**Background**

A hobby brand sells parts for radio-controlled cars, boats and gliders. It needs a micro hobby servo motor that swings a steering or control linkage. Owners fit it themselves, in openings that their models already have. It is made under contract and sells in the lower middle of the range, so cost matters, but it must not feel disposable.

**Goals**

- Commanded travel of 180 degrees; 60 degrees in 0.16 s or less, unloaded at 6 V.
- 0.3 N m at stall on 6 V.
- Hold 0.5 kg continuously at the arm's outer link hole, at least 17 mm from the axis.
- Free play at the arm of 2 degrees or less.
- A jammed linkage must not burn out the motor.
- An arm is supplied, for one ball link with an M2.5 or M3 thread. The output also takes standard 25-tooth, 5.9 mm arms.

**Constraints**

- It drops, tilted if need be, into a thin panel with a 36.5 x 15.5 mm opening. Four 2 mm screws in 3.6 mm rubber bushes hold it, on 43 x 7.2 mm.
- The output axis lies on the opening's long centreline, 6.7 mm from its middle toward the lead.
- At most 22 mm below the mounting face and 20 mm above it, arm included.
- 25 g without the arm.
- Supply of 4.8 to 6 V from the receiver, 7.2 V survived, at most 0.75 A. Command pulses of 1 to 2 ms at 3 to 5 V.
- A lead of at least 150 mm, with a three-way plug for 0.64 mm pins at 2.54 mm pitch.
- Dusty use, no water. A closed model in the sun reaches 60 °C.
- 50,000 a year. The maker is a plastics moulder with a small machine shop. It cannot hob teeth finer than module 0.3, and it assembles by hand.

---

**What the arm asks of the drive**

1. **Two load cases.** Holding 0.5 kg at 19.5 mm takes 0.5 x 9.81 x 0.0195 = 0.096 N m, so I rate the drive at 0.1 N m lasting. Stall is 0.3 N m, or 15 N at that hole. Stall sizes the teeth and bearings; the lasting load sizes the heat.

2. **Motor and ratio together.** A brushed 12 x 12 mm motor gives 12,000 rpm and, behind its bridge, 2.83 mN m. With about 10% lost per stage, four stages pass on 0.66 of the torque. At 130:1 the stall is only 0.24 N m. At 200:1, 60 degrees takes 0.167 s. I choose 161:1: 2.83 mN m x 161 x 0.66 = 0.30 N m, and 12,000 / 161 = 74.5 rpm, or 60 degrees in 0.134 s, about 0.14 s with friction.

**Getting 161:1 into a 15 mm width**

3. **Four stages, not three.** With a strong 2:1 last stage, three stages would leave about 9:1 for each of the other two. A 10:90 pair at module 0.2 has a wheel 18 mm across, wider than the opening. Four stages of 10:59, 11:43, 10:35 and 12:24 keep every wheel under 13 mm.

4. **Two gear pins.** The first and third gears share a pin 9.1 mm from the output. The second gear runs 6.85 mm further on, directly above the motor. A separate pin for each gear would lengthen the row. The price is a hollow second gear, which turns over a fixed hood that covers the motor pinion and carries the end pin.

5. **An upright motor.** Laid flat, it would take the same 12 mm of height and need a crown wheel. Upright, it sets the deck height: 12 mm of can, 0.6 mm of tail, 0.25 mm of air and a 1 mm floor put the deck's underside at 13.85 mm. The potentiometer and board fit beside it.

**Teeth that survive a stall**

6. **Modules grow with torque:** 0.2, 0.25, 0.3 and 0.5. At the output, 0.3 N m on a 5.64 mm base radius is 53 N. The deck lies 1.65 mm below the upper seam, which makes room for meshes 3.9 and 3.7 mm wide in the last two stages. I estimate root stresses of 53, 84, 79 and 86 MPa at stall, against about 130 MPa for moist glass-filled PPA at 60 °C. Moist filled nylon bears about 105 MPa at room temperature, but has about no margin left at 60 °C. The 130 MPa is my estimate, to be checked against the chosen grade's data, and the teeth must be tested.

7. **Plastic wheels.** The output wheel is about 430 mm³: 0.6 g in glass-filled PPA, 3.7 g in brass. That one change breaks the mass limit. All four gears are PPA-GF30, for its strength at 60 °C. Nylon wheels would swell with the centre distances; PPA swells about 0.2% less than the nylon case in moist air, which opens the last mesh by 0.018 mm. At the arm that is 2 x 0.018 x tan 20° / 6 mm, or 0.13 degrees, and about 0.2 degrees with the other meshes. All three plastic meshes pair PPA with PPA and rely on grease; their wear must be tested.

8. **Hardened pins.** At stall the third gear's two tooth forces push the same way across the row, with about 50 and 31 N. They leave 33 N at the centre pin's lower seat: 33 N x 5.1 mm / 0.17 mm³ is about 1,000 MPa. A 1.2 mm pin must therefore be hardened.

**Holding the output without loading the sensor**

9. **Ball bearing above, bronze bush below.** A 6 x 10 x 2.5 mm bearing sits in the roof, close to the arm. The bush, 4 x 7 x 3 mm, is pressed into the gear and runs on a hollow journal of the deck. Tooth and arm loads put about 55 N on it: 55 / (4 x 3) = 4.6 MPa. A second ball bearing would cost more for a shaft that only swings.

10. **A free sensor shaft.** The potentiometer's shaft rises through the journal with 0.15 mm of room all round. Only the flats at its tip engage the gear, so it follows the angle and carries no tooth load.

11. **Stops at 95 degrees.** A lug on the output gear meets two shoulders in the top case, 5 degrees beyond the commanded travel each way.

**Current, heat and wires**

12. **The controller limits the motor.** It allows 0.66 A, then drops to 0.22 A after 2 s of stall. The winding is 6 V / 0.7 A = 8.6 ohm, so heat falls from 3.7 W to 0.4 W. The lower current still gives 0.1 N m.

13. **Wires.** The lead's three 1.3 mm wires leave through a rubber grommet, and about 180 mm lies outside before the plug. Inner wires of 20 and 31 mm have loops, so the board can hang outside the case while other parts go in.

**How each piece is made**

- Three case pieces and four gears: injection moulded, which 50,000 a year justifies. Case walls are about 1 mm with 0.5 degree draft. Gear gates lie in dimples, so their stubs clear the neighbours. The gears' PPA needs a mould at about 140 °C, heated by oil.
- Gear bores must hold 0.01 mm, finer than ordinary moulding. Their core pins are lapped to size after the first shots.
- Motor pinion: module 0.2 is too fine for the maker's hobs, so it is cut from drawn brass pinion rod.
- Arm: milled from 6061-T6, broached and anodised. Collar: moulded acetal. Grommet: moulded rubber. Label: die-cut polyester.
- Bought: motor, potentiometer, bearing, bush, pins, screws and plug. The two-layer board is etched and populated; its components are not in the model yet.

**Assembly**

1. Thread and glue the lead into the grommet; solder lead and potentiometer to the board.
2. Lower the first gear beside the hood, slide it under, and push in both pins.
3. Screw in the potentiometer from below.
4. Press the pinion onto the motor, glue the motor in, and solder its wires.
5. Fold in the loops, seat board and grommet, then fit the plug.
6. Add the second gear, the output gear with its bush, the third gear, grease and the bearing.
7. Close the top case. Write neutral and end points to the controller.
8. Fit the bottom cover. Four 1.6 x 20 mm screws pass through it and the middle case into the top case.
9. Add label, collar, arm and arm screw.

For service, the arm and four screws come off, and the label's lower edge must be lifted. The glued motor is replaced together with the middle case.

**Check against the brief**

- Travel: met, 180 degrees.
- Speed: 0.14 s by calculation, against 0.16 s. Friction is a guess and the run-up from rest is left out; to be tested.
- Stall torque: 0.30 N m at 6 V by calculation, with nothing spare; to be tested. On 4.8 V it falls to about 0.24 N m. At 60 °C the winding's resistance is about 16% higher, leaving some 0.26 N m; if the buyer needs 0.3 N m there, the motor must be stronger.
- Holding 0.5 kg: 0.096 N m against 0.1 N m, only 4% spare on estimated losses; torque and heating to be tested.
- Outer link hole: met, 19.5 mm against 17 mm.
- Free play: estimated at 1.4 + 0.2 = 1.6 degrees in moist air; to be tested.
- Jammed linkage: current falls after 2 s; to be tested.
- Links and spline: met, with M2.5 and M3 holes and 25 teeth on 5.9 mm, for one link at a time. The two holes are 4 mm apart, too close for two lock nuts. An M3 lock nut is 4 mm high and has 4.2 mm under the arm, so the stud must end nearly flush.
- Panel: met as drawn. The case is 36 x 15.1 mm with its label. The grommet goes in first, tilted 8 degrees: 36 / cos 8° = 36.35 mm of 36.5 mm. Moulding tolerance and swelling must fit in the rest; to be tried.
- Output axis and screw pattern: met, 6.7 mm from the middle, and 3.6 mm holes on 43 x 7.2 mm.
- Height: met, 19.5 of 22 mm below and 17.3 of 20 mm above.
- Mass: 27 g complete, including about 0.1 g that PPA gears add, less about 2 g for arm and screw, is 25 g. Nothing is spare; to be weighed with the board populated.
- Supply current: met, 0.67 of 0.75 A with the logic. Survival at 7.2 V and the pulse range are to be tested.
- Lead and plug: met, about 180 mm against 150 mm, and three ways at 2.54 mm.
- Dust: the collar and grommet cover the openings, but the seams have no seals and the bearing is open; to be tested.
- 60 °C: not shown yet. In one full stall the PPA teeth have an estimated margin of 130 / 86 = 1.5, but fatigue, shocks and the motor's own heat must still be worked out and tested. Filled nylon has 105 / 86 = 1.2 at room temperature and about no margin at 60 °C. There is no slip clutch. I chose this to keep mass and cost down; the lasting load is a third of stall. But a stripped tooth leaves a moving model without steering, so the gears must be stalled at 60 °C before release. This stays open: the buyer must say whether the linkages have a servo saver, or a clutch may be needed.
- Cost: not costed; parts, moulds and labour must be priced before release.

design.py (build123d, millimetres) builds the pieces and their assembly, and ends with product, the parts list, where each made piece names the folder of its shop programs. Its other words: bodies: what moves as one, the first standing still; joins: how the copies of a body hold; joints: a tree, each at 0 in the pose drawn; stops: copies that meet at the end of a range; couples: gears, screws, belts and cables; cables: drawn only; order: each copy with the way it comes from, and how far; show: about six seconds of the product at work; yearly: how many are made in a year; spec: the ratings, loads, sizes and flows of such a product; drives: what moves each axis; tools: tool points with their payload. Part 1 of 2:

FILE: design.py
"""The servo's own frame: origin in the middle of the base, Z along the output shaft, X toward the cable end
Y toward the label."""
import math

from build123d import *


# Case
LENGTH = 36
WIDTH = 15
CORNER_R = 1
DRAFT = 0.5
COVER_TOP = 1.6  # lower seam
SEAM_Z = 16.5  # upper seam
TOP_WALL = 1
MIDDLE_WALL = 1.1
FLOOR = 1
DECK_Z, DECK_T = 13.85, 1  # the deck lies below the upper seam, which makes room for wide teeth
DECK_TOP = DECK_Z + DECK_T
RIB_T = 0.9
LIP_H, LIP_T, LIP_PLAY = 0.8, 0.85, 0.04  # lips that locate the three case pieces, play on each side
LEAD_IN = 0.3
EDGE_R = 0.3
EDGE_BREAK = 0.1

# Roof and mounting tabs
SHOULDER_Z = 25.3
LEDGE_Z, LEDGE_X = 28.3, 9.8
STEP_Z, STEP_X = 27.6, 10.3
CROWN_Z, CROWN_L, CROWN_W, CROWN_SLOPE, CROWN_INSET = 29.5, 29, 11.8, 30, 0.2
PAD_X, PAD_L, PAD_W, PAD_H, PAD_R = -7, 9, 8, 0.5, 1.5
TAB_Z, TAB_T, TAB_SPAN, TAB_W = 19.5, 2.2, 49.5, 14.4
TAB_HOLE_D, TAB_SLOT_W = 3.6, 1.6  # for the rubber bushes of 2 mm mounting screws
TAB_PITCH_X, TAB_PITCH_Y = 43, 7.2
LABEL_L, LABEL_H, LABEL_T, LABEL_Z = 31.4, 15.2, 0.1, 8.6

# Screws, all thread-forming
SCREW_D, SCREW_PITCH = 1.6, 0.5
SCREW_L = 20
SCREW_HEAD_D, SCREW_HEAD_H = 2.8, 0.8
SCREW_INSET, POST_R = 1.7, 1.6
SCREW_CLEAR_D, SCREW_PILOT_D, SCREW_PILOT_DEPTH = 1.8, 1.35, 7.7
POT_SCREW_L, POT_SCREW_HEAD_D, POT_SCREW_HEAD_H, POT_PILOT_DEPTH = 4, 4.8, 1.2, 4.6
HORN_SCREW_D, HORN_SCREW_L, HORN_SCREW_HEAD_D, HORN_SCREW_HEAD_H = 2.2, 6.5, 4.2, 1.8
HORN_PILOT_D, HORN_PILOT_DEPTH = 1.75, 8.5

# Gear train, greased. Teeth, bores and seats are precision-moulded to 0.01, with core pins lapped to size after the first shots.
# The wheels are of filled PPA, for its strength at 60 °C. In moist air the nylon case swells about 0.2% more and opens the centre distances.
# Each stage: module, teeth of pinion and wheel, the pinion's profile shift, tip diameters of pinion and wheel, centre distance
# Contact ratios are 1.39, 1.26, 1.26 and 1.29, over 1.1 with every play taken up, and still over 1 in a moist case. Lost motion at the horn is then 1.6 degrees.
# Root stress at stall with the notch, all load on one tooth: 53, 84, 79 and 86 MPa, where moist filled PPA bears about 130 at 60 °C; a third of it at rated load.
FAST_CENTRES, LAST_CENTRES = 6.85, 9.1
STAGE_1 = (0.2, 10, 59, 0.4, 2.56, 11.9, FAST_CENTRES)  # motor to gear 1
STAGE_2 = (0.25, 11, 43, 0.6, 3.52, 11.12, FAST_CENTRES)  # gear 1 to gear 2
STAGE_3 = (0.3, 10, 35, 0.3, 3.8, 11, FAST_CENTRES)  # gear 2 to gear 3
STAGE_4 = (0.5, 12, 24, 0.2, 7.34, 12.7, LAST_CENTRES)  # gear 3 to the output
PRESSURE_ANGLE = 20
PINION_CLEARANCE, WHEEL_CLEARANCE = 0.3, 0.2  # x module, between the root and the tip of the mating tooth
TOOTH_THINNING = 0.02  # x module, on each gear
MESH_PLAY = 0.02  # by which each centre distance exceeds that of the profile shifts
OUTPUT_X = 6.7
CENTRE_X = OUTPUT_X - LAST_CENTRES  # pin of gears 1 and 3
MOTOR_X = CENTRE_X - FAST_CENTRES  # motor, and the pin of gear 2
RATIOS = [wheel / pinion for _, pinion, wheel, *_ in (STAGE_1, STAGE_2, STAGE_3, STAGE_4)]  # 161 : 1 in all

# Heights in the gear chamber
END_PLAY, ROOF_PLAY = 0.05, 0.1  # under each gear, and over the top one on each shaft
RIM_GAP = 0.3  # between a turning rim and what it passes
WHEEL_GAP = 0.45  # between wheels that overlap: 0.15 is left with all end play and tilt taken up
GEAR_1_FACE, GEAR_2_FACE, GEAR_3_FACE, OUTPUT_FACE = 0.8, 1.5, 3.9, 5.2
THRUST_D, THRUST_TOP = 2.8, DECK_TOP + 0.2
GEAR_1_Z = THRUST_TOP + END_PLAY
GEAR_2_Z = GEAR_1_Z + GEAR_1_FACE + WHEEL_GAP
GEAR_3_Z = GEAR_2_Z + GEAR_2_FACE + WHEEL_GAP
OUTPUT_Z = SEAM_Z + RIM_GAP
OUTPUT_TOP = OUTPUT_Z + OUTPUT_FACE
GEAR_3_TOP = OUTPUT_TOP + RIM_GAP + GEAR_3_FACE
GEAR_2_TOP = GEAR_3_TOP + RIM_GAP
GEAR_1_H, GEAR_2_H, GEAR_3_H = GEAR_3_Z - END_PLAY - GEAR_1_Z, GEAR_2_TOP - GEAR_2_Z, GEAR_3_TOP - GEAR_3_Z
BELL_BORE, BELL_D, BELL_H = 4.3, 5.9, GEAR_3_TOP - GEAR_3_FACE - RIM_GAP - GEAR_2_Z  # hollow hub of gear 2
NIPPLE_D = 2.4  # thrust face on top of gear 2
CORING_D, CORING_DEPTH = 6.4, 1.6  # groove round the hub of gear 3
GATE_1_R, GATE_2_R, DIMPLE_D, DIMPLE_DEPTH = 3.6, 3.8, 1.6, 0.2  # the gates of gears 1 and 2 lie in dimples, clear of what they pass
GATE_3_R, GATE_4_R, DEEP_DIMPLE = 3.7, 4.5, 0.4  # those of gear 3 pass under the bearing, those of the output gear over the journal's ribs
HOOD_D, HOOD_BORE, HOOD_CEILING, HOOD_TOP = 4, 2.9, 16.55, 20
HOOD_FOOT_D, HOOD_FOOT_X, HOOD_MOUTH, HOOD_FLAT = 7, 0.3, 0.65, 1.4  # the last three from the motor's axis toward gear 1
TUCK = 0.6  # gear 1 is lowered this far off its place, then pushed under the hood
LIP_GAP_X0, LIP_GAP_X1, WELL_W = MOTOR_X - 2.5, OUTPUT_X + 3.8, 12.5  # where the wheels come near the side walls
PIN_D, PIN_PLAY = 1.2, 0.02  # the pins are pushed size on size into blind seats, which keep them captive; the gears run free
PIN_TOP, CENTRE_PIN_L, END_PIN_L, PIN_BOSS_D = 28.25, 14.5, 10.5, 3
LUG_W, LUG_H, LUG_FOOT_W, LUG_PROUD = 2, 3.4, 3.3, 0.06
STOP_T, STOP_L, STOP_R = 1.2, 4, 5.1
TRAVEL, OVERTRAVEL = 90, 5  # commanded each way from neutral, and from there on to the stop

# Output shaft: standard 25-tooth servo spline of 5.9 mm, in an open MR106 ball bearing
SHAFT_D, SHOULDER_D = 6, 6.8
BEARING_D, BEARING_W, BEARING_Z = 10, 2.5, 26.5
BEARING_SLIP = 0.01  # a push fit; the bearing is captive between the shaft's shoulder and the roof
RING_T, RING_CORNER, CAGE_RECESS, BEARING_PLAY = 0.6, 0.15, 0.15, 0.01
ROOF_HOLE_D = 8.8
SPLINE_TEETH, SPLINE_D, SPLINE_ROOT_D, SPLINE_PLAY = 25, 5.9, 5.35, 0.05
SPLINE_L, SPLINE_NOSE = 3, 0.6

# Lower bearing: a 4 x 7 x 3 bronze bush in the output gear runs on a journal of the deck, 5 MPa at stall
BUSH_BORE, BUSH_D, BUSH_L, BUSH_PRESS = 4, 7, 3, 0.06  # as moulded; the seat widens a little as the PPA takes up moisture
JOURNAL_PLAY = 0.05  # as moulded, with room for the journal to swell
JOURNAL_FOOT_D, JOURNAL_RIB_T, JOURNAL_Z = 4.8, 1.2, OUTPUT_Z - ROOF_PLAY  # the bush's thrust face

# Collar and horn
HORN_Z = 30.6
COLLAR_D, COLLAR_T, COLLAR_R, COLLAR_SPIGOT_D, COLLAR_PLAY = 10.4, 0.9, 0.4, 7.9, 0.2
HUB_D, HUB_FILLET, HUB_CHAMFER = 10.8, 1, 0.3
HEAD_R = HUB_D / 2 + 0.05  # the arm's round end stands just proud of the hub
ARM_Z, ARM_T = 3.6, 2
BEVEL_R, BEVEL_H, BEVEL_ANGLE = 5.3, 0.6, 30
HORN_H = ARM_Z + ARM_T + BEVEL_H
REACH, TIP_R = 19.5, 3.1
LINK_HOLES = [(15.5, 2.5, 0.45), (REACH, 3, 0.5)]  # radius, thread and pitch: M2.5 and M3 for ball links with lock nuts
HORN_HOLE_D, HORN_RECESS_D, SOCKET_LEAD_IN = 2.4, 5, 0.4
RELIEF_D = 6.2  # groove at the end of the serrations, into which the broach breaks its chips
HORN_SEAT_Z = HORN_H - HORN_SCREW_HEAD_H

# Motor
MOTOR_D, MOTOR_L, MOTOR_EDGE_R, MOTOR_PLAY = 12, 12, 1, 0.06  # its face bears on the deck
MOTOR_NOSE_D, MOTOR_NOSE_H, MOTOR_NOSE_PLAY, MOTOR_TAIL_D, MOTOR_TAIL_H = 5, 1, 0.02, 4, 0.6
MOTOR_SHAFT_D, MOTOR_SHAFT_L, MOTOR_SHAFT_PLAY, MOTOR_TAG_Y, MOTOR_TAG_H = 1, 2.45, 0.01, 4, 0.6
MAGNET_T, MOTOR_END_T, BRUSH_CAP_T = 1.8, 0.8, 1.2
ARMATURE_D, ARMATURE_L, ARMATURE_SLOT, COMMUTATOR_D = 8, 6.4, 0.9, 2.4
TAG_T, TAG_W = 0.3, 1  # solder tags of the motor and the potentiometer
UNIT_FLOAT = 0.05  # inside the bought units
PINION_L, PINION_BORE, PINION_CHAMFER = 1.3, 1, 0.1
# Straight knurl, rolled on the shaft's end: its narrow crests bite into the pinion's drilled bore, and its grooves take all that they displace.
KNURL_D, KNURL_POINT_D, KNURL_ROOT_D, KNURL_RIDGES = 1.07, 1.1, 0.88, 12
PINION_Z = DECK_Z + MOTOR_SHAFT_L - PINION_L
CRADLE_X, CRADLE_GAP, CRADLE_Z, CRADLE_CHAMFER = MOTOR_X + 5.4, 5.6, 4, 0.55

# Potentiometer
POT_SIDE, POT_H, POT_PLAY = 9, 4.5, 0.04
POT_BUSH_D, POT_BUSH_H = 3.1, 1.5
POT_SHAFT_D, POT_FLATS, POT_SHAFT_TOP, POT_SHAFT_PLAY = 2, 1.3, 24.4, 0.06
POT_FLATS_L, POT_WALL, POT_WIPER_H = 2.8, 1, 2
POT_TAG_X, POT_TAG_PITCH, POT_TAG_H = 3, 2, 1.2
# The shaft stands free in the journal and is held only by the flats at its tip, so it follows the output gear and carries none of its load.
# At neutral the flats lie along the tooth force.
POT_KEY_Z, POT_KEY_PLAY, POT_SHAFT_ROOM = 22, 0.01, 0.3
POCKET_H, POT_BOSS_D, POT_NIP = 3, 3.2, 0.1  # the boss ends short, so that the screw's head bears on the potentiometer
POT_Z = DECK_Z - POT_H
POT_SCREW_X = OUTPUT_X + (POT_SIDE + POT_PLAY + POT_BOSS_D) / 2
POCKET_RIBS_X = [OUTPUT_X + side * (POT_SIDE + POT_PLAY + RIB_T) / 2 for side in (-1, 1)]

# Board, and the holes in which its wires are soldered
BOARD_Z, BOARD_T, BOARD_W = 5, 0.8, 12.4
BOARD_X0, BOARD_X1, BOARD_BAY_R = CRADLE_X + 0.1, 14.5, 6.4
BOARD_REST_Y, BOARD_POST_L, BOARD_PLAY = 5.3, 1.2, 0.15
LEAD_HOLES = [(12, y) for y in (-2, 0, 2)]  # ground, supply, pulse
POT_HOLES = [(-1.6, y) for y in (-POT_TAG_PITCH, 0, POT_TAG_PITCH)]  # logic supply, wiper, ground
MOTOR_HOLES = [(3.35, y) for y in (-3.5, 3.5)]
LEAD_HOLE_D, WIRE_HOLE_D = 0.8, 0.6

# Grommet, lead and plug
LEAD_D, MOTOR_WIRE_D, POT_WIRE_D = 1.3, 0.7, 0.6
POT_LOOP_R, MOTOR_LOOP_R = 1.85, 3.9  # service loops of the inner wires
NECK_W, NECK_H, NECK_R = 5.8, 3, 0.6
NECK_SQUEEZE = 0.15  # on each side: closing the cover presses the rubber by 15% onto the lead
GROMMET_Z = COVER_TOP + NECK_H / 2
FLANGE_RIM, FLANGE_T = 0.4, 1.3
INNER_FLANGE_RIM, INNER_FLANGE_T = 1, 1.2  # takes a tug on the lead, which is glued into the grommet
NOSE_H, NOSE_L = 2.9, 2
PLUG_L, PLUG_W, PLUG_T, PLUG_PITCH = 14, 7.9, 2.6, 2.54  # three-way servo socket for 0.64 mm square pins
PLUG_KEY, PLUG_MOUTH, LATCH_W, LATCH_L = 0.5, 1, 1.3, 2.5
CONTACT_L, CONTACT_W, CONTACT_Y, CONTACT_PLAY, CRIMP_L, HEADER_PIN = 11, 1.7, 1, 0.04, 3, 0.64
PLUG_AT = (130, 8, PLUG_T / 2)

ON_BASE = (Align.CENTER, Align.CENTER, Align.MIN)
HANGING = (Align.CENTER, Align.CENTER, Align.MAX)
SCREW_PLACES = [(x * (LENGTH / 2 - SCREW_INSET), y * (WIDTH / 2 - SCREW_INSET)) for x in (-1, 1) for y in (-1, 1)]


def level(z):
    return Plane.XY.offset(z)


def tan(degrees):
    return math.tan(math.radians(degrees))


def polar(radius, angle):
    return radius * math.cos(angle), radius * math.sin(angle)


def involute(angle):
    return math.tan(angle) - angle


def tip_radius(stage, pinion=False):
    return stage[4 if pinion else 5] / 2


def teeth(stage, z, pinion=False):
    """Involute outline with fully rounded roots, at height z. A pinion has a gap on +X, a wheel a tooth on -X."""
    module, pinion_count, wheel_count, pinion_shift, *_, centres = stage
    pressure, both = math.radians(PRESSURE_ANGLE), pinion_count + wheel_count
    working = math.acos(module * both / 2 * math.cos(pressure) / (centres - MESH_PLAY))
    wheel_shift = both * (involute(working) - involute(pressure)) / (2 * math.tan(pressure)) - pinion_shift
    count, shift, clearance = (pinion_count, pinion_shift, PINION_CLEARANCE) if pinion else (wheel_count, wheel_shift, WHEEL_CLEARANCE)
    base, pitch = module * count / 2 * math.cos(pressure), 2 * math.pi / count
    root, tip = centres - tip_radius(stage, not pinion) - clearance * module, tip_radius(stage, pinion)
    half_tooth = (math.pi / 2 + 2 * shift * math.tan(pressure) - TOOTH_THINNING) / count + involute(pressure)
    # The flank runs by its roll angle, from where the root's round touches it to the tip.
    top = math.tan(math.acos(base / tip))
    round_bottom = lambda roll: base * (roll + math.tan((math.pi / 2 - (pitch / 2 - half_tooth + roll)) / 2))
    foot = min((top * k / 100 for k in range(5, 100)), key=lambda roll: abs(round_bottom(roll) - root))
    flank = [(base * math.hypot(1, roll), half_tooth - involute(math.atan(roll))) for roll in (foot + (top - foot) * k / 5 for k in range(6))]
    with BuildSketch(level(z)) as outline:
        with BuildLine():
            for k in range(count):
                middle = k * pitch + (pitch / 2 if pinion else math.pi)
                rising = [polar(r, middle - a) for r, a in flank]
                falling = [polar(r, middle + a) for r, a in reversed(flank)]
                Spline(rising)
                ThreePointArc(rising[-1], polar(tip, middle), falling[0])
                Spline(falling)
                ThreePointArc(falling[-1], polar(root, middle + pitch / 2), polar(flank[0][0], middle + pitch - flank[0][1]))
        make_face()
    return outline.sketch


def spline_points(play=0.0):
    """Corners of the 25-tooth serration; play is added on the diameter."""
    tip, root, pitch = (SPLINE_D + play) / 2, (SPLINE_ROOT_D + play) / 2 + 0.01, 2 * math.pi / SPLINE_TEETH
    corners = [(root, -0.4), (tip, -0.1), (tip, 0.1), (root, 0.4)]
    return [polar(r, (k + part) * pitch) for k in range(SPLINE_TEETH) for r, part in corners]


def blind_hole(d, depth, lead_in=LEAD_IN):
    """A flat-bottomed hole with a chamfered mouth, from z = 0 downward."""
    with BuildPart() as hole:
        with BuildSketch(Plane.XZ):
            Polygon((0, 0), (0, -depth), (d / 2, -depth), (d / 2, -lead_in), (d / 2 + lead_in, 0), align=None)
        revolve(axis=Axis.Z)
    return hole.part


def case_outline(z, inset=0.0):
    with BuildSketch(level(z)) as outline:
        RectangleRounded(LENGTH - 2 * inset, WIDTH - 2 * inset, max(CORNER_R - inset, EDGE_R))
    return outline.sketch


def chamber_outline(z, wall, inset=0.0):
    """The inside of the case between its four screw posts."""
    post = 2 * (SCREW_INSET + POST_R + inset)
    with BuildSketch(level(z)) as outline:
        Rectangle(LENGTH - 2 * (wall + inset), WIDTH - 2 * (wall + inset))
        with GridLocations(LENGTH, WIDTH, 2, 2):
            RectangleRounded(post, post, POST_R + inset, mode=Mode.SUBTRACT)
    return outline.sketch


def drafted(outline, height, angle=DRAFT):
    """A prism on a level outline, upward or downward, whose sides lean in by the draft angle."""
    with BuildPart() as prisms:
        for face in outline.faces():
            neutral = Plane(face.center(), z_dir=(0, 0, height))
            with BuildPart() as prism:
                extrude(face, abs(height), dir=neutral.z_dir)
                draft([f for f in prism.faces() if abs(f.normal_at().Z) < 0.5], neutral, angle)
    return prisms.part


def roof_profile(inset=0.0):
    """Side view of the top case, with its sloping shoulders."""
    end, shoulder = LENGTH / 2 + 1, SHOULDER_Z - inset
    cable_fall = (LEDGE_Z - SHOULDER_Z) / (LENGTH / 2 - LEDGE_X)
    motor_fall = (STEP_Z - SHOULDER_Z) / (LENGTH / 2 - STEP_X)
    with BuildSketch(Plane.XZ) as profile:
        Polygon((-end, SEAM_Z), (end, SEAM_Z), (end, shoulder - cable_fall), (LEDGE_X, LEDGE_Z - inset),
                (inset - LEDGE_X, LEDGE_Z - inset), (inset - STEP_X, STEP_Z - inset), (-end, shoulder - motor_fall), align=None)
    return profile.sketch


def crown(inset=0.0):
    """The raised, round-ended part of the roof."""
    foot = SHOULDER_Z - 1 - inset
    spread = 2 * ((CROWN_Z - foot) * tan(CROWN_SLOPE) - inset / math.cos(math.radians(CROWN_SLOPE)))
    with BuildPart() as part:
        with BuildSketch(level(foot), mode=Mode.PRIVATE) as foot_outline:
            SlotOverall(CROWN_L + spread, CROWN_W + spread)
        add(drafted(foot_outline.sketch, CROWN_Z - inset - foot, CROWN_SLOPE))
    return part.part


def gear_chamber():
    """The room inside the top case."""
    with BuildPart() as room:
        extrude(roof_profile(TOP_WALL), WIDTH, both=True)
        add(crown(TOP_WALL))
        add(drafted(chamber_outline(SEAM_Z, TOP_WALL), CROWN_Z - SEAM_Z), mode=Mode.INTERSECT)
        # the side walls are relieved for the output gear and its lug
        with BuildSketch(level(SEAM_Z), mode=Mode.PRIVATE) as relief:
            with Locations((OUTPUT_X, 0)):
                Circle(tip_radius(STAGE_4) + RIM_GAP)
        add(drafted(relief.sketch, OUTPUT_TOP + LUG_H + RIM_GAP - SEAM_Z))
    return room.part


def make_top_case():
    ceiling = CROWN_Z - TOP_WALL
    pin_bosses = [(CENTRE_X, GEAR_3_TOP + ROOF_PLAY), (MOTOR_X, GEAR_2_TOP + ROOF_PLAY)]
    with BuildPart() as raised:
        add(crown())
        fillet(raised.edges().group_by(Axis.Z)[-1], EDGE_R)
        add(drafted(case_outline(TAB_Z, CROWN_INSET), CROWN_Z), mode=Mode.INTERSECT)
    with BuildPart() as fittings:
        # bearing housing and the bosses of both gear pins
        with BuildSketch(level(ceiling + TOP_WALL / 4), mode=Mode.PRIVATE) as housing:
            with Locations((OUTPUT_X, 0)):
                Circle(BEARING_D / 2 + TOP_WALL)
        add(drafted(housing.sketch, BEARING_Z - ceiling - TOP_WALL / 4))
        for x, z in pin_bosses:
            with BuildSketch(level(ceiling), mode=Mode.PRIVATE) as boss:
                with Locations((x, 0)):
                    Circle(PIN_BOSS_D / 2)
            add(drafted(boss.sketch, z - ceiling, 2 * DRAFT))
        # shoulders that stop the output gear's lug beyond the commanded travel
        with BuildSketch(level(ceiling), mode=Mode.PRIVATE) as stops:
            for side in (-1, 1):
                with Locations(Location((OUTPUT_X, 0), side * (TRAVEL + OVERTRAVEL))):
                    with Locations((STOP_R + STOP_L / 2, side * (LUG_W + STOP_T) / 2)):
                        Rectangle(STOP_L, STOP_T + 2 * (ceiling - OUTPUT_TOP) * tan(DRAFT))
        add(drafted(stops.sketch, OUTPUT_TOP + RIM_GAP - ceiling))
    with BuildPart() as room:
        add(gear_chamber())
        add(fittings.part, mode=Mode.SUBTRACT)
    with BuildPart() as case:
        # walls, drafted both ways from the underside of the tabs
        add(drafted(case_outline(TAB_Z), CROWN_Z - TAB_Z))
        extrude(roof_profile(), WIDTH, both=True, mode=Mode.INTERSECT)
        roof = case.faces().filter_by(lambda f: f.normal_at().Z > 0.3)
        rim = [e for f in roof for e in f.edges() if abs(e.center().Y) > 1 or abs(e.center().X) > LEDGE_X + 1]
        fillet(rim, EDGE_R)
        add(drafted(case_outline(TAB_Z), SEAM_Z - TAB_Z))
        add(raised.part)
        # pad over the gear pins
        with BuildSketch(level(CROWN_Z), mode=Mode.PRIVATE) as pad:
            with Locations((PAD_X, 0)):
                RectangleRounded(PAD_L, PAD_W, PAD_R)
        add(drafted(pad.sketch, PAD_H, CROWN_SLOPE / 2))
        # mounting tabs
        with BuildSketch(level(TAB_Z), mode=Mode.PRIVATE) as tabs:
            RectangleRounded(TAB_SPAN, TAB_W, CORNER_R)
            with GridLocations(TAB_PITCH_X, TAB_PITCH_Y, 2, 2):
                Circle(TAB_HOLE_D / 2, mode=Mode.SUBTRACT)
            with GridLocations(TAB_SPAN, TAB_PITCH_Y, 2, 2):
                Rectangle(TAB_SPAN - TAB_PITCH_X, TAB_SLOT_W, mode=Mode.SUBTRACT)
        add(drafted(tabs.sketch, TAB_T))
        add(room.part, mode=Mode.SUBTRACT)
        # seats of the bearing and the pins, and the screws' pilot holes
        with Locations(Location((OUTPUT_X, 0, BEARING_Z), (180, 0, 0))):
            add(blind_hole(BEARING_D + BEARING_SLIP, BEARING_W), mode=Mode.SUBTRACT)
        with Locations((OUTPUT_X, 0, ceiling)):
            Cylinder(ROOF_HOLE_D / 2, 2 * TOP_WALL, align=ON_BASE, mode=Mode.SUBTRACT)
        for x, z in pin_bosses:
            with Locations(Location((x, 0, z), (180, 0, 0))):
                add(blind_hole(PIN_D, PIN_TOP + ROOF_PLAY - z), mode=Mode.SUBTRACT)
        with Locations([Location((x, y, SEAM_Z), (180, 0, 0)) for x, y in SCREW_PLACES]):
            add(blind_hole(SCREW_PILOT_D, SCREW_PILOT_DEPTH), mode=Mode.SUBTRACT)
    return case.part


def hood_room():
    """Room for the pinion, and the mouth through which gear 1 reaches it; both are cored from below."""
    with BuildPart() as room:
        with BuildSketch(level(DECK_Z), mode=Mode.PRIVATE) as section:
            with Locations((MOTOR_X, 0)):
                Circle(MOTOR_NOSE_D / 2)
            with Locations((MOTOR_X + HOOD_MOUTH, 0)):
                Rectangle(HOOD_D, 2 * HOOD_D, align=(Align.MIN, Align.CENTER), mode=Mode.INTERSECT)
            with Locations((MOTOR_X, 0)):
                Circle(HOOD_BORE / 2)
        add(drafted(section.sketch, HOOD_CEILING - DECK_Z))
    return room.part


def make_middle_case():
    journal_top = OUTPUT_Z + BUSH_L
    with BuildPart() as motor_room:
        with Locations((MOTOR_X, 0, DECK_Z)):
            Cylinder((MOTOR_D + MOTOR_PLAY) / 2, MOTOR_L, align=HANGING)
        chamfer(motor_room.edges().group_by(Axis.Z)[-1], CRADLE_CHAMFER)
    with BuildPart() as fittings:
        # three ribs that cradle the motor; the two cross ribs also stop the board
        with BuildSketch(level(DECK_Z), mode=Mode.PRIVATE) as cradle:
            with Locations([(CRADLE_X - RIB_T / 2, side * (CRADLE_GAP + WIDTH) / 2) for side in (-1, 1)]):
                Rectangle(RIB_T + 0.1, WIDTH)
            with Locations((-LENGTH / 2, 0)):
                Rectangle(MOTOR_D, RIB_T + 0.2)
        add(drafted(cradle.sketch, CRADLE_Z - DECK_Z))
        # boss of the centre pin
        with BuildSketch(level(DECK_Z), mode=Mode.PRIVATE) as pin_boss:
            with Locations((CENTRE_X, 0)):
                Circle(PIN_BOSS_D / 2)
        add(drafted(pin_boss.sketch, -RIB_T, 2 * DRAFT))
        add(motor_room.part, mode=Mode.SUBTRACT)
        # pocket and screw boss of the potentiometer
        with BuildSketch(level(DECK_Z), mode=Mode.PRIVATE) as pocket:
            with Locations([(x, 0) for x in POCKET_RIBS_X]):
                Rectangle(RIB_T, WIDTH)
        add(drafted(pocket.sketch, -POCKET_H))
        with BuildSketch(level(DECK_Z), mode=Mode.PRIVATE) as boss:
            with Locations((POT_SCREW_X + 0.1, 0)):
                Circle(POT_BOSS_D / 2)
        add(drafted(boss.sketch, POT_NIP - POT_H))
        # ribs on which the board rests
        with BuildSketch(level(DECK_Z), mode=Mode.PRIVATE) as rests:
            with Locations([(x, side * (BOARD_REST_Y + 1)) for x in POCKET_RIBS_X for side in (-1, 1)]):
                Rectangle(RIB_T + 0.2, 2.2)
        add(drafted(rests.sketch, BOARD_Z + BOARD_T - DECK_Z))
    with BuildPart() as room:
        add(drafted(chamber_outline(COVER_TOP, MIDDLE_WALL), DECK_Z - COVER_TOP))
        add(fittings.part, mode=Mode.SUBTRACT)
    with BuildPart() as lip:
        add(drafted(chamber_outline(SEAM_Z, TOP_WALL, LIP_PLAY), LIP_H, 2 * DRAFT))
        chamfer(lip.edges().group_by(Axis.Z)[-1], LEAD_IN)
        extrude(chamber_outline(SEAM_Z, TOP_WALL, LIP_PLAY + LIP_T), LIP_H, mode=Mode.SUBTRACT)
        # the lip is left off beside the wheels
        with Locations(((LIP_GAP_X0 + LIP_GAP_X1) / 2, 0, SEAM_Z)):
            Box(LIP_GAP_X1 - LIP_GAP_X0, WIDTH, LIP_H, align=ON_BASE, mode=Mode.SUBTRACT)
    with BuildPart() as case:
        add(drafted(case_outline(COVER_TOP), SEAM_Z - COVER_TOP))
        add(room.part, mode=Mode.SUBTRACT)
        # well for the first two wheels; the journal's foot and its three ribs stay standing
        with BuildSketch(level(SEAM_Z), mode=Mode.PRIVATE) as well:
            add(chamber_outline(0, TOP_WALL, LIP_PLAY + LIP_T))
            with Locations(((LIP_GAP_X0 + LIP_GAP_X1) / 2, 0)):
                Rectangle(LIP_GAP_X1 - LIP_GAP_X0, WELL_W)
            with Locations((OUTPUT_X, 0)):
                Circle(JOURNAL_FOOT_D / 2, mode=Mode.SUBTRACT)
                Rectangle(JOURNAL_RIB_T, WIDTH, mode=Mode.SUBTRACT)
                Rectangle(WIDTH, RIB_T, align=(Align.MIN, Align.CENTER), mode=Mode.SUBTRACT)
        add(drafted(well.sketch, DECK_TOP - SEAM_Z), mode=Mode.SUBTRACT)
        add(lip.part)
        # journal of the output gear and thrust pad of gear 1
        with Locations((OUTPUT_X, 0, SEAM_Z)):
            Cylinder(JOURNAL_FOOT_D / 2, JOURNAL_Z - SEAM_Z, align=ON_BASE)
            Cylinder((BUSH_BORE - JOURNAL_PLAY) / 2, journal_top - SEAM_Z, align=ON_BASE)
        chamfer(case.edges().group_by(Axis.Z)[-1].sort_by(SortBy.LENGTH)[-1], LEAD_IN)
        with Locations((CENTRE_X, 0, DECK_TOP)):
            Cylinder(THRUST_D / 2, THRUST_TOP - DECK_TOP, align=ON_BASE)
        # hood over the motor's pinion, and its foot; both are flat toward gear 1
        for d, flat, top in ((HOOD_D, HOOD_FLAT, HOOD_TOP), (HOOD_FOOT_D, HOOD_FOOT_X, GEAR_2_Z - RIM_GAP)):
            with BuildSketch(level(DECK_TOP), mode=Mode.PRIVATE) as hood:
                with Locations((MOTOR_X, 0)):
                    Circle(d / 2)
                with Locations((MOTOR_X + flat, 0)):
                    Rectangle(d, d, align=(Align.MIN, Align.CENTER), mode=Mode.SUBTRACT)
            add(drafted(hood.sketch, top - DECK_TOP, 2 * DRAFT))
        add(hood_room(), mode=Mode.SUBTRACT)
        # seats
        with Locations(Location((MOTOR_X, 0, DECK_Z), (180, 0, 0))):
            add(blind_hole(MOTOR_NOSE_D + MOTOR_NOSE_PLAY, MOTOR_NOSE_H + ROOF_PLAY), mode=Mode.SUBTRACT)
        with Locations(Location((OUTPUT_X, 0, DECK_Z), (180, 0, 0))):
            add(blind_hole(POT_BUSH_D + POT_PLAY, POT_BUSH_H + ROOF_PLAY), mode=Mode.SUBTRACT)
            add(blind_hole(POT_SHAFT_D + POT_SHAFT_ROOM, journal_top - DECK_Z), mode=Mode.SUBTRACT)
        with Locations(Location((POT_SCREW_X, 0, POT_Z + POT_NIP), (180, 0, 0))):
            add(blind_hole(SCREW_PILOT_D, POT_PILOT_DEPTH), mode=Mode.SUBTRACT)
        for x, top, pin in ((CENTRE_X, THRUST_TOP, CENTRE_PIN_L), (MOTOR_X, HOOD_TOP, END_PIN_L)):
            with Locations((x, 0, top)):
                add(blind_hole(PIN_D, top - PIN_TOP + pin, LEAD_IN / 2), mode=Mode.SUBTRACT)
        with Locations([(x, y, SEAM_Z) for x, y in SCREW_PLACES]):
            Hole(SCREW_CLEAR_D / 2, SEAM_Z)
        # notch for the grommet
        with BuildSketch(Plane.YZ.offset(LENGTH / 2)):
            with Locations((0, COVER_TOP)):
                RectangleRounded(NECK_W, 2 * NECK_H, NECK_R)
        extrude(amount=-1.5 * MIDDLE_WALL, mode=Mode.SUBTRACT)
    return case.part


def make_bottom_cover():
    notch = 2 * (SCREW_INSET + POST_R)
    with BuildPart() as cover:
        add(drafted(case_outline(COVER_TOP), -COVER_TOP))
        fillet(cover.edges().group_by(Axis.Z)[0], EDGE_R)
        # corner notches for the screw heads
        with BuildSketch(mode=Mode.PRIVATE) as notches:
            with GridLocations(LENGTH, WIDTH, 2, 2):
                RectangleRounded(notch, notch, POST_R)
        add(drafted(notches.sketch, SCREW_HEAD_H), mode=Mode.SUBTRACT)
        # lip, relieved for the motor and the grommet
        add(drafted(chamber_outline(COVER_TOP, MIDDLE_WALL, LIP_PLAY), LIP_H, 2 * DRAFT))
        chamfer(cover.edges().group_by(Axis.Z)[-1], LEAD_IN)
        extrude(chamber_outline(FLOOR, MIDDLE_WALL, LIP_PLAY + LIP_T), COVER_TOP + LIP_H, mode=Mode.SUBTRACT)
        with Locations((MOTOR_X, 0, COVER_TOP)):
            Box(MOTOR_D / 2, WIDTH, LIP_H, align=ON_BASE, mode=Mode.SUBTRACT)
        with Locations((LENGTH / 2 - MIDDLE_WALL, 0, FLOOR)):
            Box(POST_R, NECK_W + 2 * INNER_FLANGE_RIM + 0.2, NECK_H, align=(Align.MAX, Align.CENTER, Align.MIN), mode=Mode.SUBTRACT)
        with Locations((LENGTH / 2 - MIDDLE_WALL, 0, COVER_TOP)):
            Box(2 * POST_R, WIDTH, LIP_H, align=ON_BASE, mode=Mode.SUBTRACT)
        # posts that hold the board on its ribs
        with BuildSketch(level(FLOOR), mode=Mode.PRIVATE) as posts:
            with Locations([(x, side * (BOARD_REST_Y + 0.3)) for x in POCKET_RIBS_X for side in (-1, 1)]):
                Rectangle(RIB_T + 0.1, BOARD_POST_L)
        add(drafted(posts.sketch, BOARD_Z - BOARD_PLAY - FLOOR))
        with Locations([(x, y, COVER_TOP) for x, y in SCREW_PLACES]):
            Hole(SCREW_CLEAR_D / 2, COVER_TOP)
    return cover.part


def make_motor_pinion():
    """A length of drawn pinion rod, pressed onto the motor's shaft"""
    tip = tip_radius(STAGE_1, pinion=True)
    with BuildPart() as pinion:
        Cylinder(tip + 0.01, PINION_L, align=ON_BASE)
        chamfer(pinion.edges().group_by(Axis.Z)[-1], PINION_CHAMFER)
        extrude(teeth(STAGE_1, 0, pinion=True), PINION_L, mode=Mode.INTERSECT)
        Hole(PINION_BORE / 2)
    return pinion.part


def gate_dimples(radius, depth=DIMPLE_DEPTH):
    """Three hollows in a ring, from z = 0 upward."""
    with BuildPart() as dimples:
        with PolarLocations(radius, 3):
            Cone(DIMPLE_D / 2, DIMPLE_D / 2 - DIMPLE_DEPTH, depth, align=ON_BASE)
    return dimples.part


def make_gear_1():
    """Wheel that meets the motor's pinion, with its own pinion on top"""
    with BuildPart() as gear:
        extrude(teeth(STAGE_1, 0), GEAR_1_FACE)
        extrude(teeth(STAGE_2, GEAR_1_FACE, pinion=True), GEAR_1_H - GEAR_1_FACE)
        add(gate_dimples(GATE_1_R), mode=Mode.SUBTRACT)
        with Locations((0, 0, GEAR_1_H)):
            add(blind_hole(PIN_D + PIN_PLAY, GEAR_1_H, LEAD_IN / 2), mode=Mode.SUBTRACT)
    return gear.part


def make_gear_2():
    """Wheel with a hollow hub and a pinion above it"""
    hollow = HOOD_TOP + END_PLAY - GEAR_2_Z
    with BuildPart() as gear:
        extrude(teeth(STAGE_2, 0), GEAR_2_FACE)
        # tall hub that stands over the hood
        with BuildSketch(level(GEAR_2_FACE), mode=Mode.PRIVATE) as hub:
            Circle(BELL_D / 2)
        add(drafted(hub.sketch, BELL_H - GEAR_2_FACE, 2 * DRAFT))
        fillet(gear.edges().group_by(Axis.Z)[-1], EDGE_R)
        extrude(teeth(STAGE_3, BELL_H, pinion=True), GEAR_2_H - RIM_GAP - BELL_H)
        with Locations((0, 0, GEAR_2_H)):
            Cylinder(NIPPLE_D / 2, RIM_GAP, align=HANGING)
        add(gate_dimples(GATE_2_R), mode=Mode.SUBTRACT)
        with BuildSketch(mode=Mode.PRIVATE) as bore:
            Circle(BELL_BORE / 2)
        add(drafted(bore.sketch, hollow, 2 * DRAFT), mode=Mode.SUBTRACT)
        with Locations(Location((0, 0, hollow), (180, 0, 0))):
            add(blind_hole(PIN_D + PIN_PLAY, GEAR_2_H - hollow), mode=Mode.SUBTRACT)
    return gear.part


def make_gear_3():
    """Wheel whose pinion faces down to the output gear"""
    with BuildPart() as gear:
        extrude(teeth(STAGE_4, 0, pinion=True), GEAR_3_H - GEAR_3_FACE)
        extrude(teeth(STAGE_3, GEAR_3_H - GEAR_3_FACE), GEAR_3_FACE)
        with BuildSketch(level(GEAR_3_H), mode=Mode.PRIVATE) as coring:
            Circle(CORING_D / 2)
            Circle(PIN_BOSS_D / 2, mode=Mode.SUBTRACT)
        add(drafted(coring.sketch, -CORING_DEPTH, 4 * DRAFT), mode=Mode.SUBTRACT)
        with Locations(Location((0, 0, GEAR_3_H), (180, 0, 0))):
            add(gate_dimples(GATE_3_R, DEEP_DIMPLE), mode=Mode.SUBTRACT)
        with Locations(Rotation(180, 0, 0)):
            add(blind_hole(PIN_D + PIN_PLAY, GEAR_3_H), mode=Mode.SUBTRACT)
    return gear.part


def pot_flats(z, play=0.0, relief=0.0):
    """Section of the potentiometer's shaft between its two flats."""
    with BuildSketch(level(z)) as section:
        Circle((POT_SHAFT_D + relief) / 2)
        Rectangle(POT_FLATS + play, 2 * POT_SHAFT_D, mode=Mode.INTERSECT)
    return section.sketch


def make_output_gear():
    """Last wheel, output shaft and spline in one piece"""
    spline_z, key_z = HORN_Z - OUTPUT_Z, POT_KEY_Z - OUTPUT_Z
    top = spline_z + SPLINE_L + SPLINE_NOSE
    with BuildPart() as gear:
        extrude(teeth(STAGE_4, 0), OUTPUT_FACE)
        # shoulder, bearing seat and the core of the spline
        with BuildSketch(Plane.XZ):
            Polygon((0, OUTPUT_FACE), (SHOULDER_D / 2 + (BEARING_Z - OUTPUT_TOP) * tan(DRAFT), OUTPUT_FACE),
                    (SHOULDER_D / 2, BEARING_Z - OUTPUT_Z), (SHAFT_D / 2, BEARING_Z - OUTPUT_Z),
                    (SHAFT_D / 2, BEARING_Z + BEARING_W - OUTPUT_Z), (SPLINE_D / 2 + 0.01, spline_z), (SPLINE_ROOT_D / 2, spline_z),
                    (SPLINE_ROOT_D / 2, top - LEAD_IN), (SPLINE_ROOT_D / 2 - LEAD_IN, top), (0, top), align=None)
        revolve(axis=Axis.Z)
        with BuildSketch(level(spline_z)):
            Polygon(spline_points(), align=None)
        extrude(amount=SPLINE_L)
        # stop lug, on the part of the rim that never comes into mesh; its foot fills two tooth gaps
        for width, z, height in ((LUG_FOOT_W, 0, OUTPUT_FACE), (LUG_W, OUTPUT_FACE, LUG_H)):
            with BuildSketch(level(z), mode=Mode.PRIVATE) as lug:
                Rectangle(WIDTH, width, align=(Align.MIN, Align.CENTER))
                Circle(tip_radius(STAGE_4) + LUG_PROUD - z * tan(DRAFT), mode=Mode.INTERSECT)
            add(drafted(lug.sketch, height))
        add(gate_dimples(GATE_4_R, DEEP_DIMPLE), mode=Mode.SUBTRACT)
        # seat of the bush, room over the journal, socket for the potentiometer, and the horn screw's pilot hole
        with Locations(Rotation(180, 0, 0)):
            add(blind_hole(BUSH_D - BUSH_PRESS, BUSH_L), mode=Mode.SUBTRACT)
            add(blind_hole(JOURNAL_FOOT_D, BUSH_L + RIM_GAP), mode=Mode.SUBTRACT)
        with Locations((0, 0, BUSH_L)):
            Cone(BUSH_BORE / 2, (POT_SHAFT_D + POT_SHAFT_ROOM) / 2 + 0.1, key_z - BUSH_L, align=ON_BASE, mode=Mode.SUBTRACT)
        extrude(pot_flats(key_z, POT_KEY_PLAY, POT_SHAFT_ROOM), POT_SHAFT_TOP + EDGE_R - POT_KEY_Z, mode=Mode.SUBTRACT)
        with Locations((0, 0, top)):
            add(blind_hole(HORN_PILOT_D, HORN_PILOT_DEPTH), mode=Mode.SUBTRACT)
    return gear.part


def make_collar():
    """Dust cap over the bearing, captive under the horn; the horn screw clamps the horn onto the shaft's end, not onto it."""
    height = HORN_Z - BEARING_Z - BEARING_W - ROOF_PLAY
    with BuildPart() as collar:
        with Locations((0, 0, height)):
            Cylinder(COLLAR_D / 2, COLLAR_T, align=HANGING)
        fillet(collar.edges().filter_by(GeomType.CIRCLE), COLLAR_R)
        # spigot that reaches down to the bearing's inner ring
        Cylinder(COLLAR_SPIGOT_D / 2, height, align=ON_BASE)
        with Locations(Rotation(180, 0, 0)):
            add(blind_hole(SHAFT_D + COLLAR_PLAY, height, LEAD_IN / 2), mode=Mode.SUBTRACT)
    return collar.part


def horn_flank():
    """Where the arm's straight flank touches the hub and the tip, on the +Y side; the arm points to -X."""
    lean = math.asin((HEAD_R - TIP_R) / REACH)
    x, y = polar(TIP_R, math.pi / 2 + lean)
    return polar(HEAD_R, math.pi / 2 + lean), (x - REACH, y)


def make_horn():
    hub, rim = HUB_D / 2, REACH + TIP_R + 1
    (hub_x, hub_y), (tip_x, tip_y) = horn_flank()
    with BuildPart() as horn:
        # hub, arm plate and bevelled crown, as a disc
        with BuildSketch(Plane.XZ) as section:
            Polygon((0, 0), (hub - HUB_CHAMFER, 0), (hub, HUB_CHAMFER), (hub, ARM_Z), (rim, ARM_Z), (rim, ARM_Z + ARM_T),
                    (BEVEL_R, ARM_Z + ARM_T), (BEVEL_R - BEVEL_H / tan(BEVEL_ANGLE), HORN_H), (0, HORN_H), align=None)
            fillet(section.vertices().sort_by_distance((hub, ARM_Z))[0], HUB_FILLET)
        revolve(axis=Axis.Z)
        # outline of the arm
        with BuildSketch():
            with BuildLine():
                ThreePointArc((hub_x, -hub_y), (HEAD_R, 0), (hub_x, hub_y))
                Line((hub_x, hub_y), (tip_x, tip_y))
                ThreePointArc((tip_x, tip_y), (-REACH - TIP_R, 0), (tip_x, -tip_y))
                Line((tip_x, -tip_y), (hub_x, -hub_y))
            make_face()
        extrude(amount=HORN_H, mode=Mode.INTERSECT)
        # socket for the 25-tooth spline; its serrations run out into a relief groove
        with Locations(Rotation(180, 0, 0)):
            add(blind_hole(SPLINE_ROOT_D + SPLINE_PLAY, SPLINE_L + SPLINE_NOSE, SOCKET_LEAD_IN), mode=Mode.SUBTRACT)
        with BuildSketch():
            Polygon(spline_points(SPLINE_PLAY), align=None)
        extrude(amount=SPLINE_L, mode=Mode.SUBTRACT)
        with Locations((0, 0, SPLINE_L)):
            Cylinder(RELIEF_D / 2, SPLINE_NOSE, align=ON_BASE, mode=Mode.SUBTRACT)
        with Locations((0, 0, HORN_H)):
            CounterBoreHole(HORN_HOLE_D / 2, HORN_RECESS_D / 2, HORN_H - HORN_SEAT_Z)
        for radius, thread, _ in LINK_HOLES:
            with Locations((-radius, 0, ARM_Z + ARM_T)):
                Hole(thread / 2)
    return horn.part


def make_grommet():
    """Along X; the case's end wall lies between x = -MIDDLE_WALL and 0."""
    with BuildPart() as grommet:
        with BuildSketch(Plane.YZ):
            RectangleRounded(NECK_W + 2 * NECK_SQUEEZE, NECK_H + 2 * NECK_SQUEEZE, NECK_R + NECK_SQUEEZE)
        extrude(amount=-MIDDLE_WALL)
        with BuildSketch(Plane.YZ):
            RectangleRounded(NECK_W + 2 * FLANGE_RIM, NECK_H + 2 * FLANGE_RIM, NECK_R + FLANGE_RIM)
        extrude(amount=FLANGE_T)
        fillet(grommet.edges().group_by(Axis.X)[-1], FLANGE_RIM)
        with BuildSketch(Plane.YZ.offset(FLANGE_T)):
            RectangleRounded(NECK_W - 0.2, NOSE_H, 2 * NECK_R)
        extrude(amount=NOSE_L, taper=2 * DRAFT)
        fillet(grommet.edges().group_by(Axis.X)[-1], FLANGE_RIM)
        # inner flange, which reaches down to the cover's floor, and the slot that grips the lead
        with BuildSketch(Plane.YZ.offset(-MIDDLE_WALL)):
            with Locations((0, FLOOR - GROMMET_Z)):
                RectangleRounded(NECK_W + 2 * INNER_FLANGE_RIM, COVER_TOP - FLOOR + NECK_H + INNER_FLANGE_RIM, NECK_R, align=(Align.CENTER, Align.MIN))
        extrude(amount=-INNER_FLANGE_T)
        with BuildSketch(Plane.YZ):
            SlotOverall(3 * LEAD_D, LEAD_D)
        extrude(amount=NECK_W, both=True, mode=Mode.SUBTRACT)
    return grommet.part


def make_label():
    with BuildPart() as label:
        with BuildSketch():
            RectangleRounded(LABEL_L, LABEL_H, CORNER_R / 2)
        extrude(amount=LABEL_T)
    return label.part


def board_outline():
    with BuildSketch() as outline:
        with Locations(((BOARD_X0 + BOARD_X1) / 2, 0)):
            RectangleRounded(BOARD_X1 - BOARD_X0, BOARD_W, CORNER_R / 2)
        with Locations((MOTOR_X, 0)):
            Circle(BOARD_BAY_R, mode=Mode.SUBTRACT)
    return outline.sketch


def make_board():
    with BuildPart() as board:
        extrude(board_outline(), BOARD_T)
        with Locations(LEAD_HOLES):
            Hole(LEAD_HOLE_D / 2)
        with Locations(POT_HOLES + MOTOR_HOLES):
            Hole(WIRE_HOLE_D / 2)
    return board.part


# Bought parts


def make_motor():
    """Can, magnets and brush cap; the face is at z = 0. The shaft's rear end lies open, for the anvil of the pinion's press."""
    with BuildPart() as motor:
        Cylinder(MOTOR_D / 2, MOTOR_L, align=HANGING)
        fillet(motor.edges().group_by(Axis.Z)[-1], MOTOR_EDGE_R)
        fillet(motor.edges().group_by(Axis.Z)[0], EDGE_R)
        Cylinder(MOTOR_NOSE_D / 2, MOTOR_NOSE_H, align=ON_BASE)
        with Locations((0, 0, -MOTOR_L)):
            Cylinder(MOTOR_TAIL_D / 2, MOTOR_TAIL_H, align=HANGING)
            with GridLocations(1, 2 * MOTOR_TAG_Y, 1, 2):
                Box(1.2 * TAG_W, TAG_T, MOTOR_TAG_H, align=HANGING)
        with Locations((0, 0, -MOTOR_END_T)):
            Cylinder(MOTOR_D / 2 - MAGNET_T, MOTOR_L - MOTOR_END_T - BRUSH_CAP_T, align=HANGING, mode=Mode.SUBTRACT)
        Hole((MOTOR_SHAFT_D + MOTOR_SHAFT_PLAY) / 2)
    return motor.part


def make_motor_rotor():
    """Shaft, three-pole armature and commutator"""
    with BuildPart() as rotor:
        with Locations((0, 0, MOTOR_SHAFT_L)):
            Cylinder(KNURL_D / 2, PINION_L, align=HANGING)
        chamfer(rotor.edges().group_by(Axis.Z)[-1], 1.5 * PINION_CHAMFER)
        with BuildSketch(level(MOTOR_SHAFT_L)):
            Polygon([polar((KNURL_POINT_D, KNURL_ROOT_D)[k % 2] / 2, k * math.pi / KNURL_RIDGES) for k in range(2 * KNURL_RIDGES)], align=None)
        extrude(amount=-PINION_L, mode=Mode.INTERSECT)
        with Locations((0, 0, MOTOR_SHAFT_L - PINION_L)):
            Cylinder(MOTOR_SHAFT_D / 2, MOTOR_SHAFT_L - PINION_L + MOTOR_L + MOTOR_TAIL_H, align=HANGING)
        with BuildSketch(level(-2 * MOTOR_END_T)):
            Circle(ARMATURE_D / 2)
            with PolarLocations(ARMATURE_D / 2, 3):
                Rectangle(ARMATURE_D / 2, ARMATURE_SLOT, mode=Mode.SUBTRACT)
        extrude(amount=-ARMATURE_L)
        with Locations((0, 0, -MOTOR_END_T - UNIT_FLOAT)):
            Cylinder(COMMUTATOR_D / 2, MOTOR_L - MOTOR_END_T - BRUSH_CAP_T - 2 * UNIT_FLOAT, align=HANGING)
    return rotor.part


def make_potentiometer():
    """Body, bush and three solder tags; the mounting face is at z = 0."""
    with BuildPart() as pot:
        with BuildSketch():
            RectangleRounded(POT_SIDE, POT_SIDE, CORNER_R / 2)
        extrude(amount=-POT_H)
        chamfer(pot.edges().group_by(Axis.Z)[-1], EDGE_R)
        Cylinder(POT_BUSH_D / 2, POT_BUSH_H, align=ON_BASE)
        with Locations((POT_TAG_X, 0, -POT_H)):
            with GridLocations(1, POT_TAG_PITCH, 1, 3):
                Box(TAG_T, TAG_W, POT_TAG_H, align=HANGING)
        with Locations((0, 0, POT_WALL - POT_H)):
            Cylinder((POT_SHAFT_D + POT_SHAFT_PLAY) / 2, POT_H + POT_BUSH_H, align=ON_BASE, mode=Mode.SUBTRACT)
            Cylinder(POT_SIDE / 2 - POT_WALL, POT_WIPER_H, align=ON_BASE, mode=Mode.SUBTRACT)
    return pot.part


def make_potentiometer_shaft():
    foot, shoulder = POT_WALL + UNIT_FLOAT - POT_H, POT_SHAFT_TOP - POT_FLATS_L - DECK_Z
    with BuildPart() as shaft:
        extrude(pot_flats(shoulder), POT_FLATS_L)
        chamfer(shaft.edges().group_by(Axis.Z)[-1], EDGE_R)
        with Locations((0, 0, foot)):
            Cylinder(POT_SHAFT_D / 2, shoulder - foot, align=ON_BASE)
            Cylinder(POT_SIDE / 2 - POT_WALL - 4 * UNIT_FLOAT, POT_WIPER_H - 2 * UNIT_FLOAT, align=ON_BASE)  # wiper carrier
    return shaft.part


def make_bearing_inner_ring():
    with BuildPart() as ring:
        Cylinder(SHAFT_D / 2 + RING_T, BEARING_W, align=ON_BASE)
        Hole(SHAFT_D / 2)
        chamfer(ring.edges().filter_by(GeomType.CIRCLE).group_by(SortBy.RADIUS)[0], RING_CORNER)
    return ring.part


def make_bearing_outer_ring():
    with BuildPart() as ring:
        Cylinder(BEARING_D / 2, BEARING_W, align=ON_BASE)
        chamfer(ring.edges().filter_by(GeomType.CIRCLE), EDGE_BREAK)
        Hole((SHAFT_D + BEARING_PLAY) / 2 + RING_T)
        with Locations((0, 0, 0), (0, 0, BEARING_W)):
            Cylinder(BEARING_D / 2 - RING_T, 2 * CAGE_RECESS, mode=Mode.SUBTRACT)
    return ring.part


def make_bush():
    with BuildPart() as bush:
        Cylinder(BUSH_D / 2, BUSH_L, align=ON_BASE)
        Hole(BUSH_BORE / 2)
        chamfer(bush.edges().filter_by(GeomType.CIRCLE), EDGE_BREAK)
    return bush.part


def make_pin(length):
    with BuildPart() as pin:
        Cylinder(PIN_D / 2, length, align=ON_BASE)
        chamfer(pin.edges().filter_by(GeomType.CIRCLE), EDGE_BREAK)
    return pin.part

def make_screw(d, length, head_d, head_h, flange_d=0.0):
    """Pan head with a cross recess; the shank points to -Z."""
    with BuildPart() as screw:
        Cylinder(head_d / 2, head_h, align=ON_BASE)
        fillet(screw.edges().group_by(Axis.Z)[-1], head_h / 2)
        if flange_d:
            Cylinder(flange_d / 2, head_h / 2.5, align=ON_BASE)
        Cylinder(d / 2, length, align=HANGING)
        chamfer(screw.edges().group_by(Axis.Z)[0], d / 5)
        with BuildSketch(level(head_h)):
            Rectangle(0.6 * head_d, d / 4)
            Rectangle(d / 4, 0.6 * head_d)
        extrude(amount=-0.7 * head_h, mode=Mode.SUBTRACT)
    return screw.part


def make_plug():
    """The wires enter at y = 0, the receiver's pins at y = -PLUG_L."""
    with BuildPart() as plug:
        Box(PLUG_W, PLUG_L, PLUG_T, align=(Align.CENTER, Align.MAX, Align.CENTER))
        chamfer(plug.edges().filter_by(Axis.Y).group_by(Axis.Z)[0], PLUG_KEY)  # keyed edges
        with GridLocations(PLUG_PITCH, 1, 3, 1):
            Box(CONTACT_W + CONTACT_PLAY, CONTACT_L + CONTACT_Y, CONTACT_W + CONTACT_PLAY, align=(Align.CENTER, Align.MAX, Align.CENTER), mode=Mode.SUBTRACT)
            Box(PLUG_MOUTH, PLUG_L, PLUG_MOUTH, align=(Align.CENTER, Align.MAX, Align.CENTER), mode=Mode.SUBTRACT)
            with Locations((0, -PLUG_L / 2, PLUG_T / 2)):
                Box(LATCH_W, LATCH_L, PLUG_T / 2, mode=Mode.SUBTRACT)  # latch window
    return plug.part


def make_plug_contact():
    with BuildPart() as contact:
        Box(CONTACT_W, CONTACT_L, CONTACT_W, align=(Align.CENTER, Align.MAX, Align.CENTER))
        with Locations((0, -CONTACT_L, 0)):
            Box(HEADER_PIN, CONTACT_L, HEADER_PIN, mode=Mode.SUBTRACT)
        with BuildSketch(Plane.XZ):
            Circle(LEAD_D / 2)
        extrude(amount=CRIMP_L, mode=Mode.SUBTRACT)
    return contact.part


LYING = Pos(0, 0, WIDTH / 2) * Plane.YZ.location
SHAFT_WAY, BASE_WAY = [1, 0, 0], [-1, 0, 0]
LABEL_Y = WIDTH / 2 - (LABEL_Z - COVER_TOP) * tan(DRAFT)


def at(x=0.0, y=0.0, z=0.0):
    return LYING * Pos(x, y, z)


def point(x, y, z):
    return [round(v, 3) for v in at(x, y, z).position]


def inside(*stations):
    """Stations (place, heading) of a wire, given in the servo's frame."""
    return [["case", point(*place), [round(v, 3) for v in Vector(dz, dx, dy).normalized()]] for place, (dx, dy, dz) in stations]


LEAD_WAY = [(GROMMET_Z, 21.5, 7.5, 0), (8, 28, 8, 85), (15.4, 36, 8, 140), (23, 43, 9, 170), (32.5, 49.5, 9, 185), (45, 57, 9, 235),
            (57, 62.5, 9, 295), (69, 65.7, 8.5, 360), (81, 66, 7.5, 445), (94.5, 62.5, 5.5, 540), (107, 58, 3, 615),
            (120, 48.5, 1.5, 630), (128, 32, 1.3, 630), (PLUG_AT[0], 16, PLUG_AT[2], 630)]


def lead(k):
    """One wire of the lead, from its hole in the board to its contact in the plug; k is -1, 0 or 1."""
    x, y = LEAD_HOLES[k + 1]
    stations = inside(((x, y, BOARD_Z), (0.6, -0.2 * k, -0.8)), ((LENGTH / 2 - MIDDLE_WALL - INNER_FLANGE_T, k * LEAD_D, GROMMET_Z), (1, 0, 0)))
    middle = [Vector(row[:3]) for row in LEAD_WAY]
    headings = [Vector(0, 1, 0), *((b - a).normalized() for a, b in zip(middle, middle[2:])), Vector(0, -1, 0)]
    places = []
    for centre, heading, (*_, twist) in zip(middle, headings, LEAD_WAY):
        up = heading.cross(Vector(0, 0, 1)).cross(heading).normalized()
        places.append(centre + up.rotate(Axis((0, 0, 0), heading), twist) * (k * LEAD_D))
    ways = [headings[0], *((b - a).normalized() for a, b in zip(places, places[2:])), headings[-1]]
    stations += [["case", [round(v, 2) for v in p], [round(v, 3) for v in w]] for p, w in zip(places, ways)]
    return stations + [["case", [PLUG_AT[0] + k * PLUG_PITCH, PLUG_AT[1] - side, PLUG_AT[2]], [0, -1, 0]] for side in (0, CONTACT_Y + CRIMP_L - 0.5)]


def pot_wire(k):
    """20 mm from a tag to the board, with a loop beside the motor: the board can hang 10 mm outside the case."""
    (x, y), z = POT_HOLES[k + 1], POT_Z - POT_TAG_H + POT_WIRE_D / 2
    rise = POCKET_RIBS_X[0] - RIB_T / 2 - POT_WIRE_D / 2 - 0.05
    return inside(((OUTPUT_X + POT_TAG_X - 0.2, y, z), (-1, 0, 0)), ((rise + POT_LOOP_R, y, z), (-1, 0, 0)), ((rise, y, z + POT_LOOP_R), (0, 0, 1)),
                  ((rise - POT_LOOP_R, y, z + 2 * POT_LOOP_R), (-1, 0, 0)), ((rise - 2 * POT_LOOP_R, y, z + POT_LOOP_R), (0, 0, -1)),
                  ((x, y, BOARD_Z + BOARD_T), (0, 0, -1)))


def motor_wire(k):
    """31 mm from a tag to the far side of the board; the two wires cross in their loops under it."""
    (x, y), low = MOTOR_HOLES[k], FLOOR + MOTOR_WIRE_D / 2 + 0.1
    side, bend, z = math.copysign(1, y), x + 3.5 * MOTOR_WIRE_D, low + k * (MOTOR_WIRE_D + 0.15)
    out = y - 2 * side * MOTOR_LOOP_R
    return inside(((MOTOR_X + 0.6, -side * MOTOR_TAG_Y, low), (1, 0, 0)), ((CRADLE_X, out, low), (1, 0, 0)), ((bend, out, z), (1, 0, 0)),
                  ((bend + MOTOR_LOOP_R, (out + y) / 2, z), (0, side, 0)), ((bend, y, z), (-1, 0, 0)), ((x, y, BOARD_Z), (0, 0, 1)))
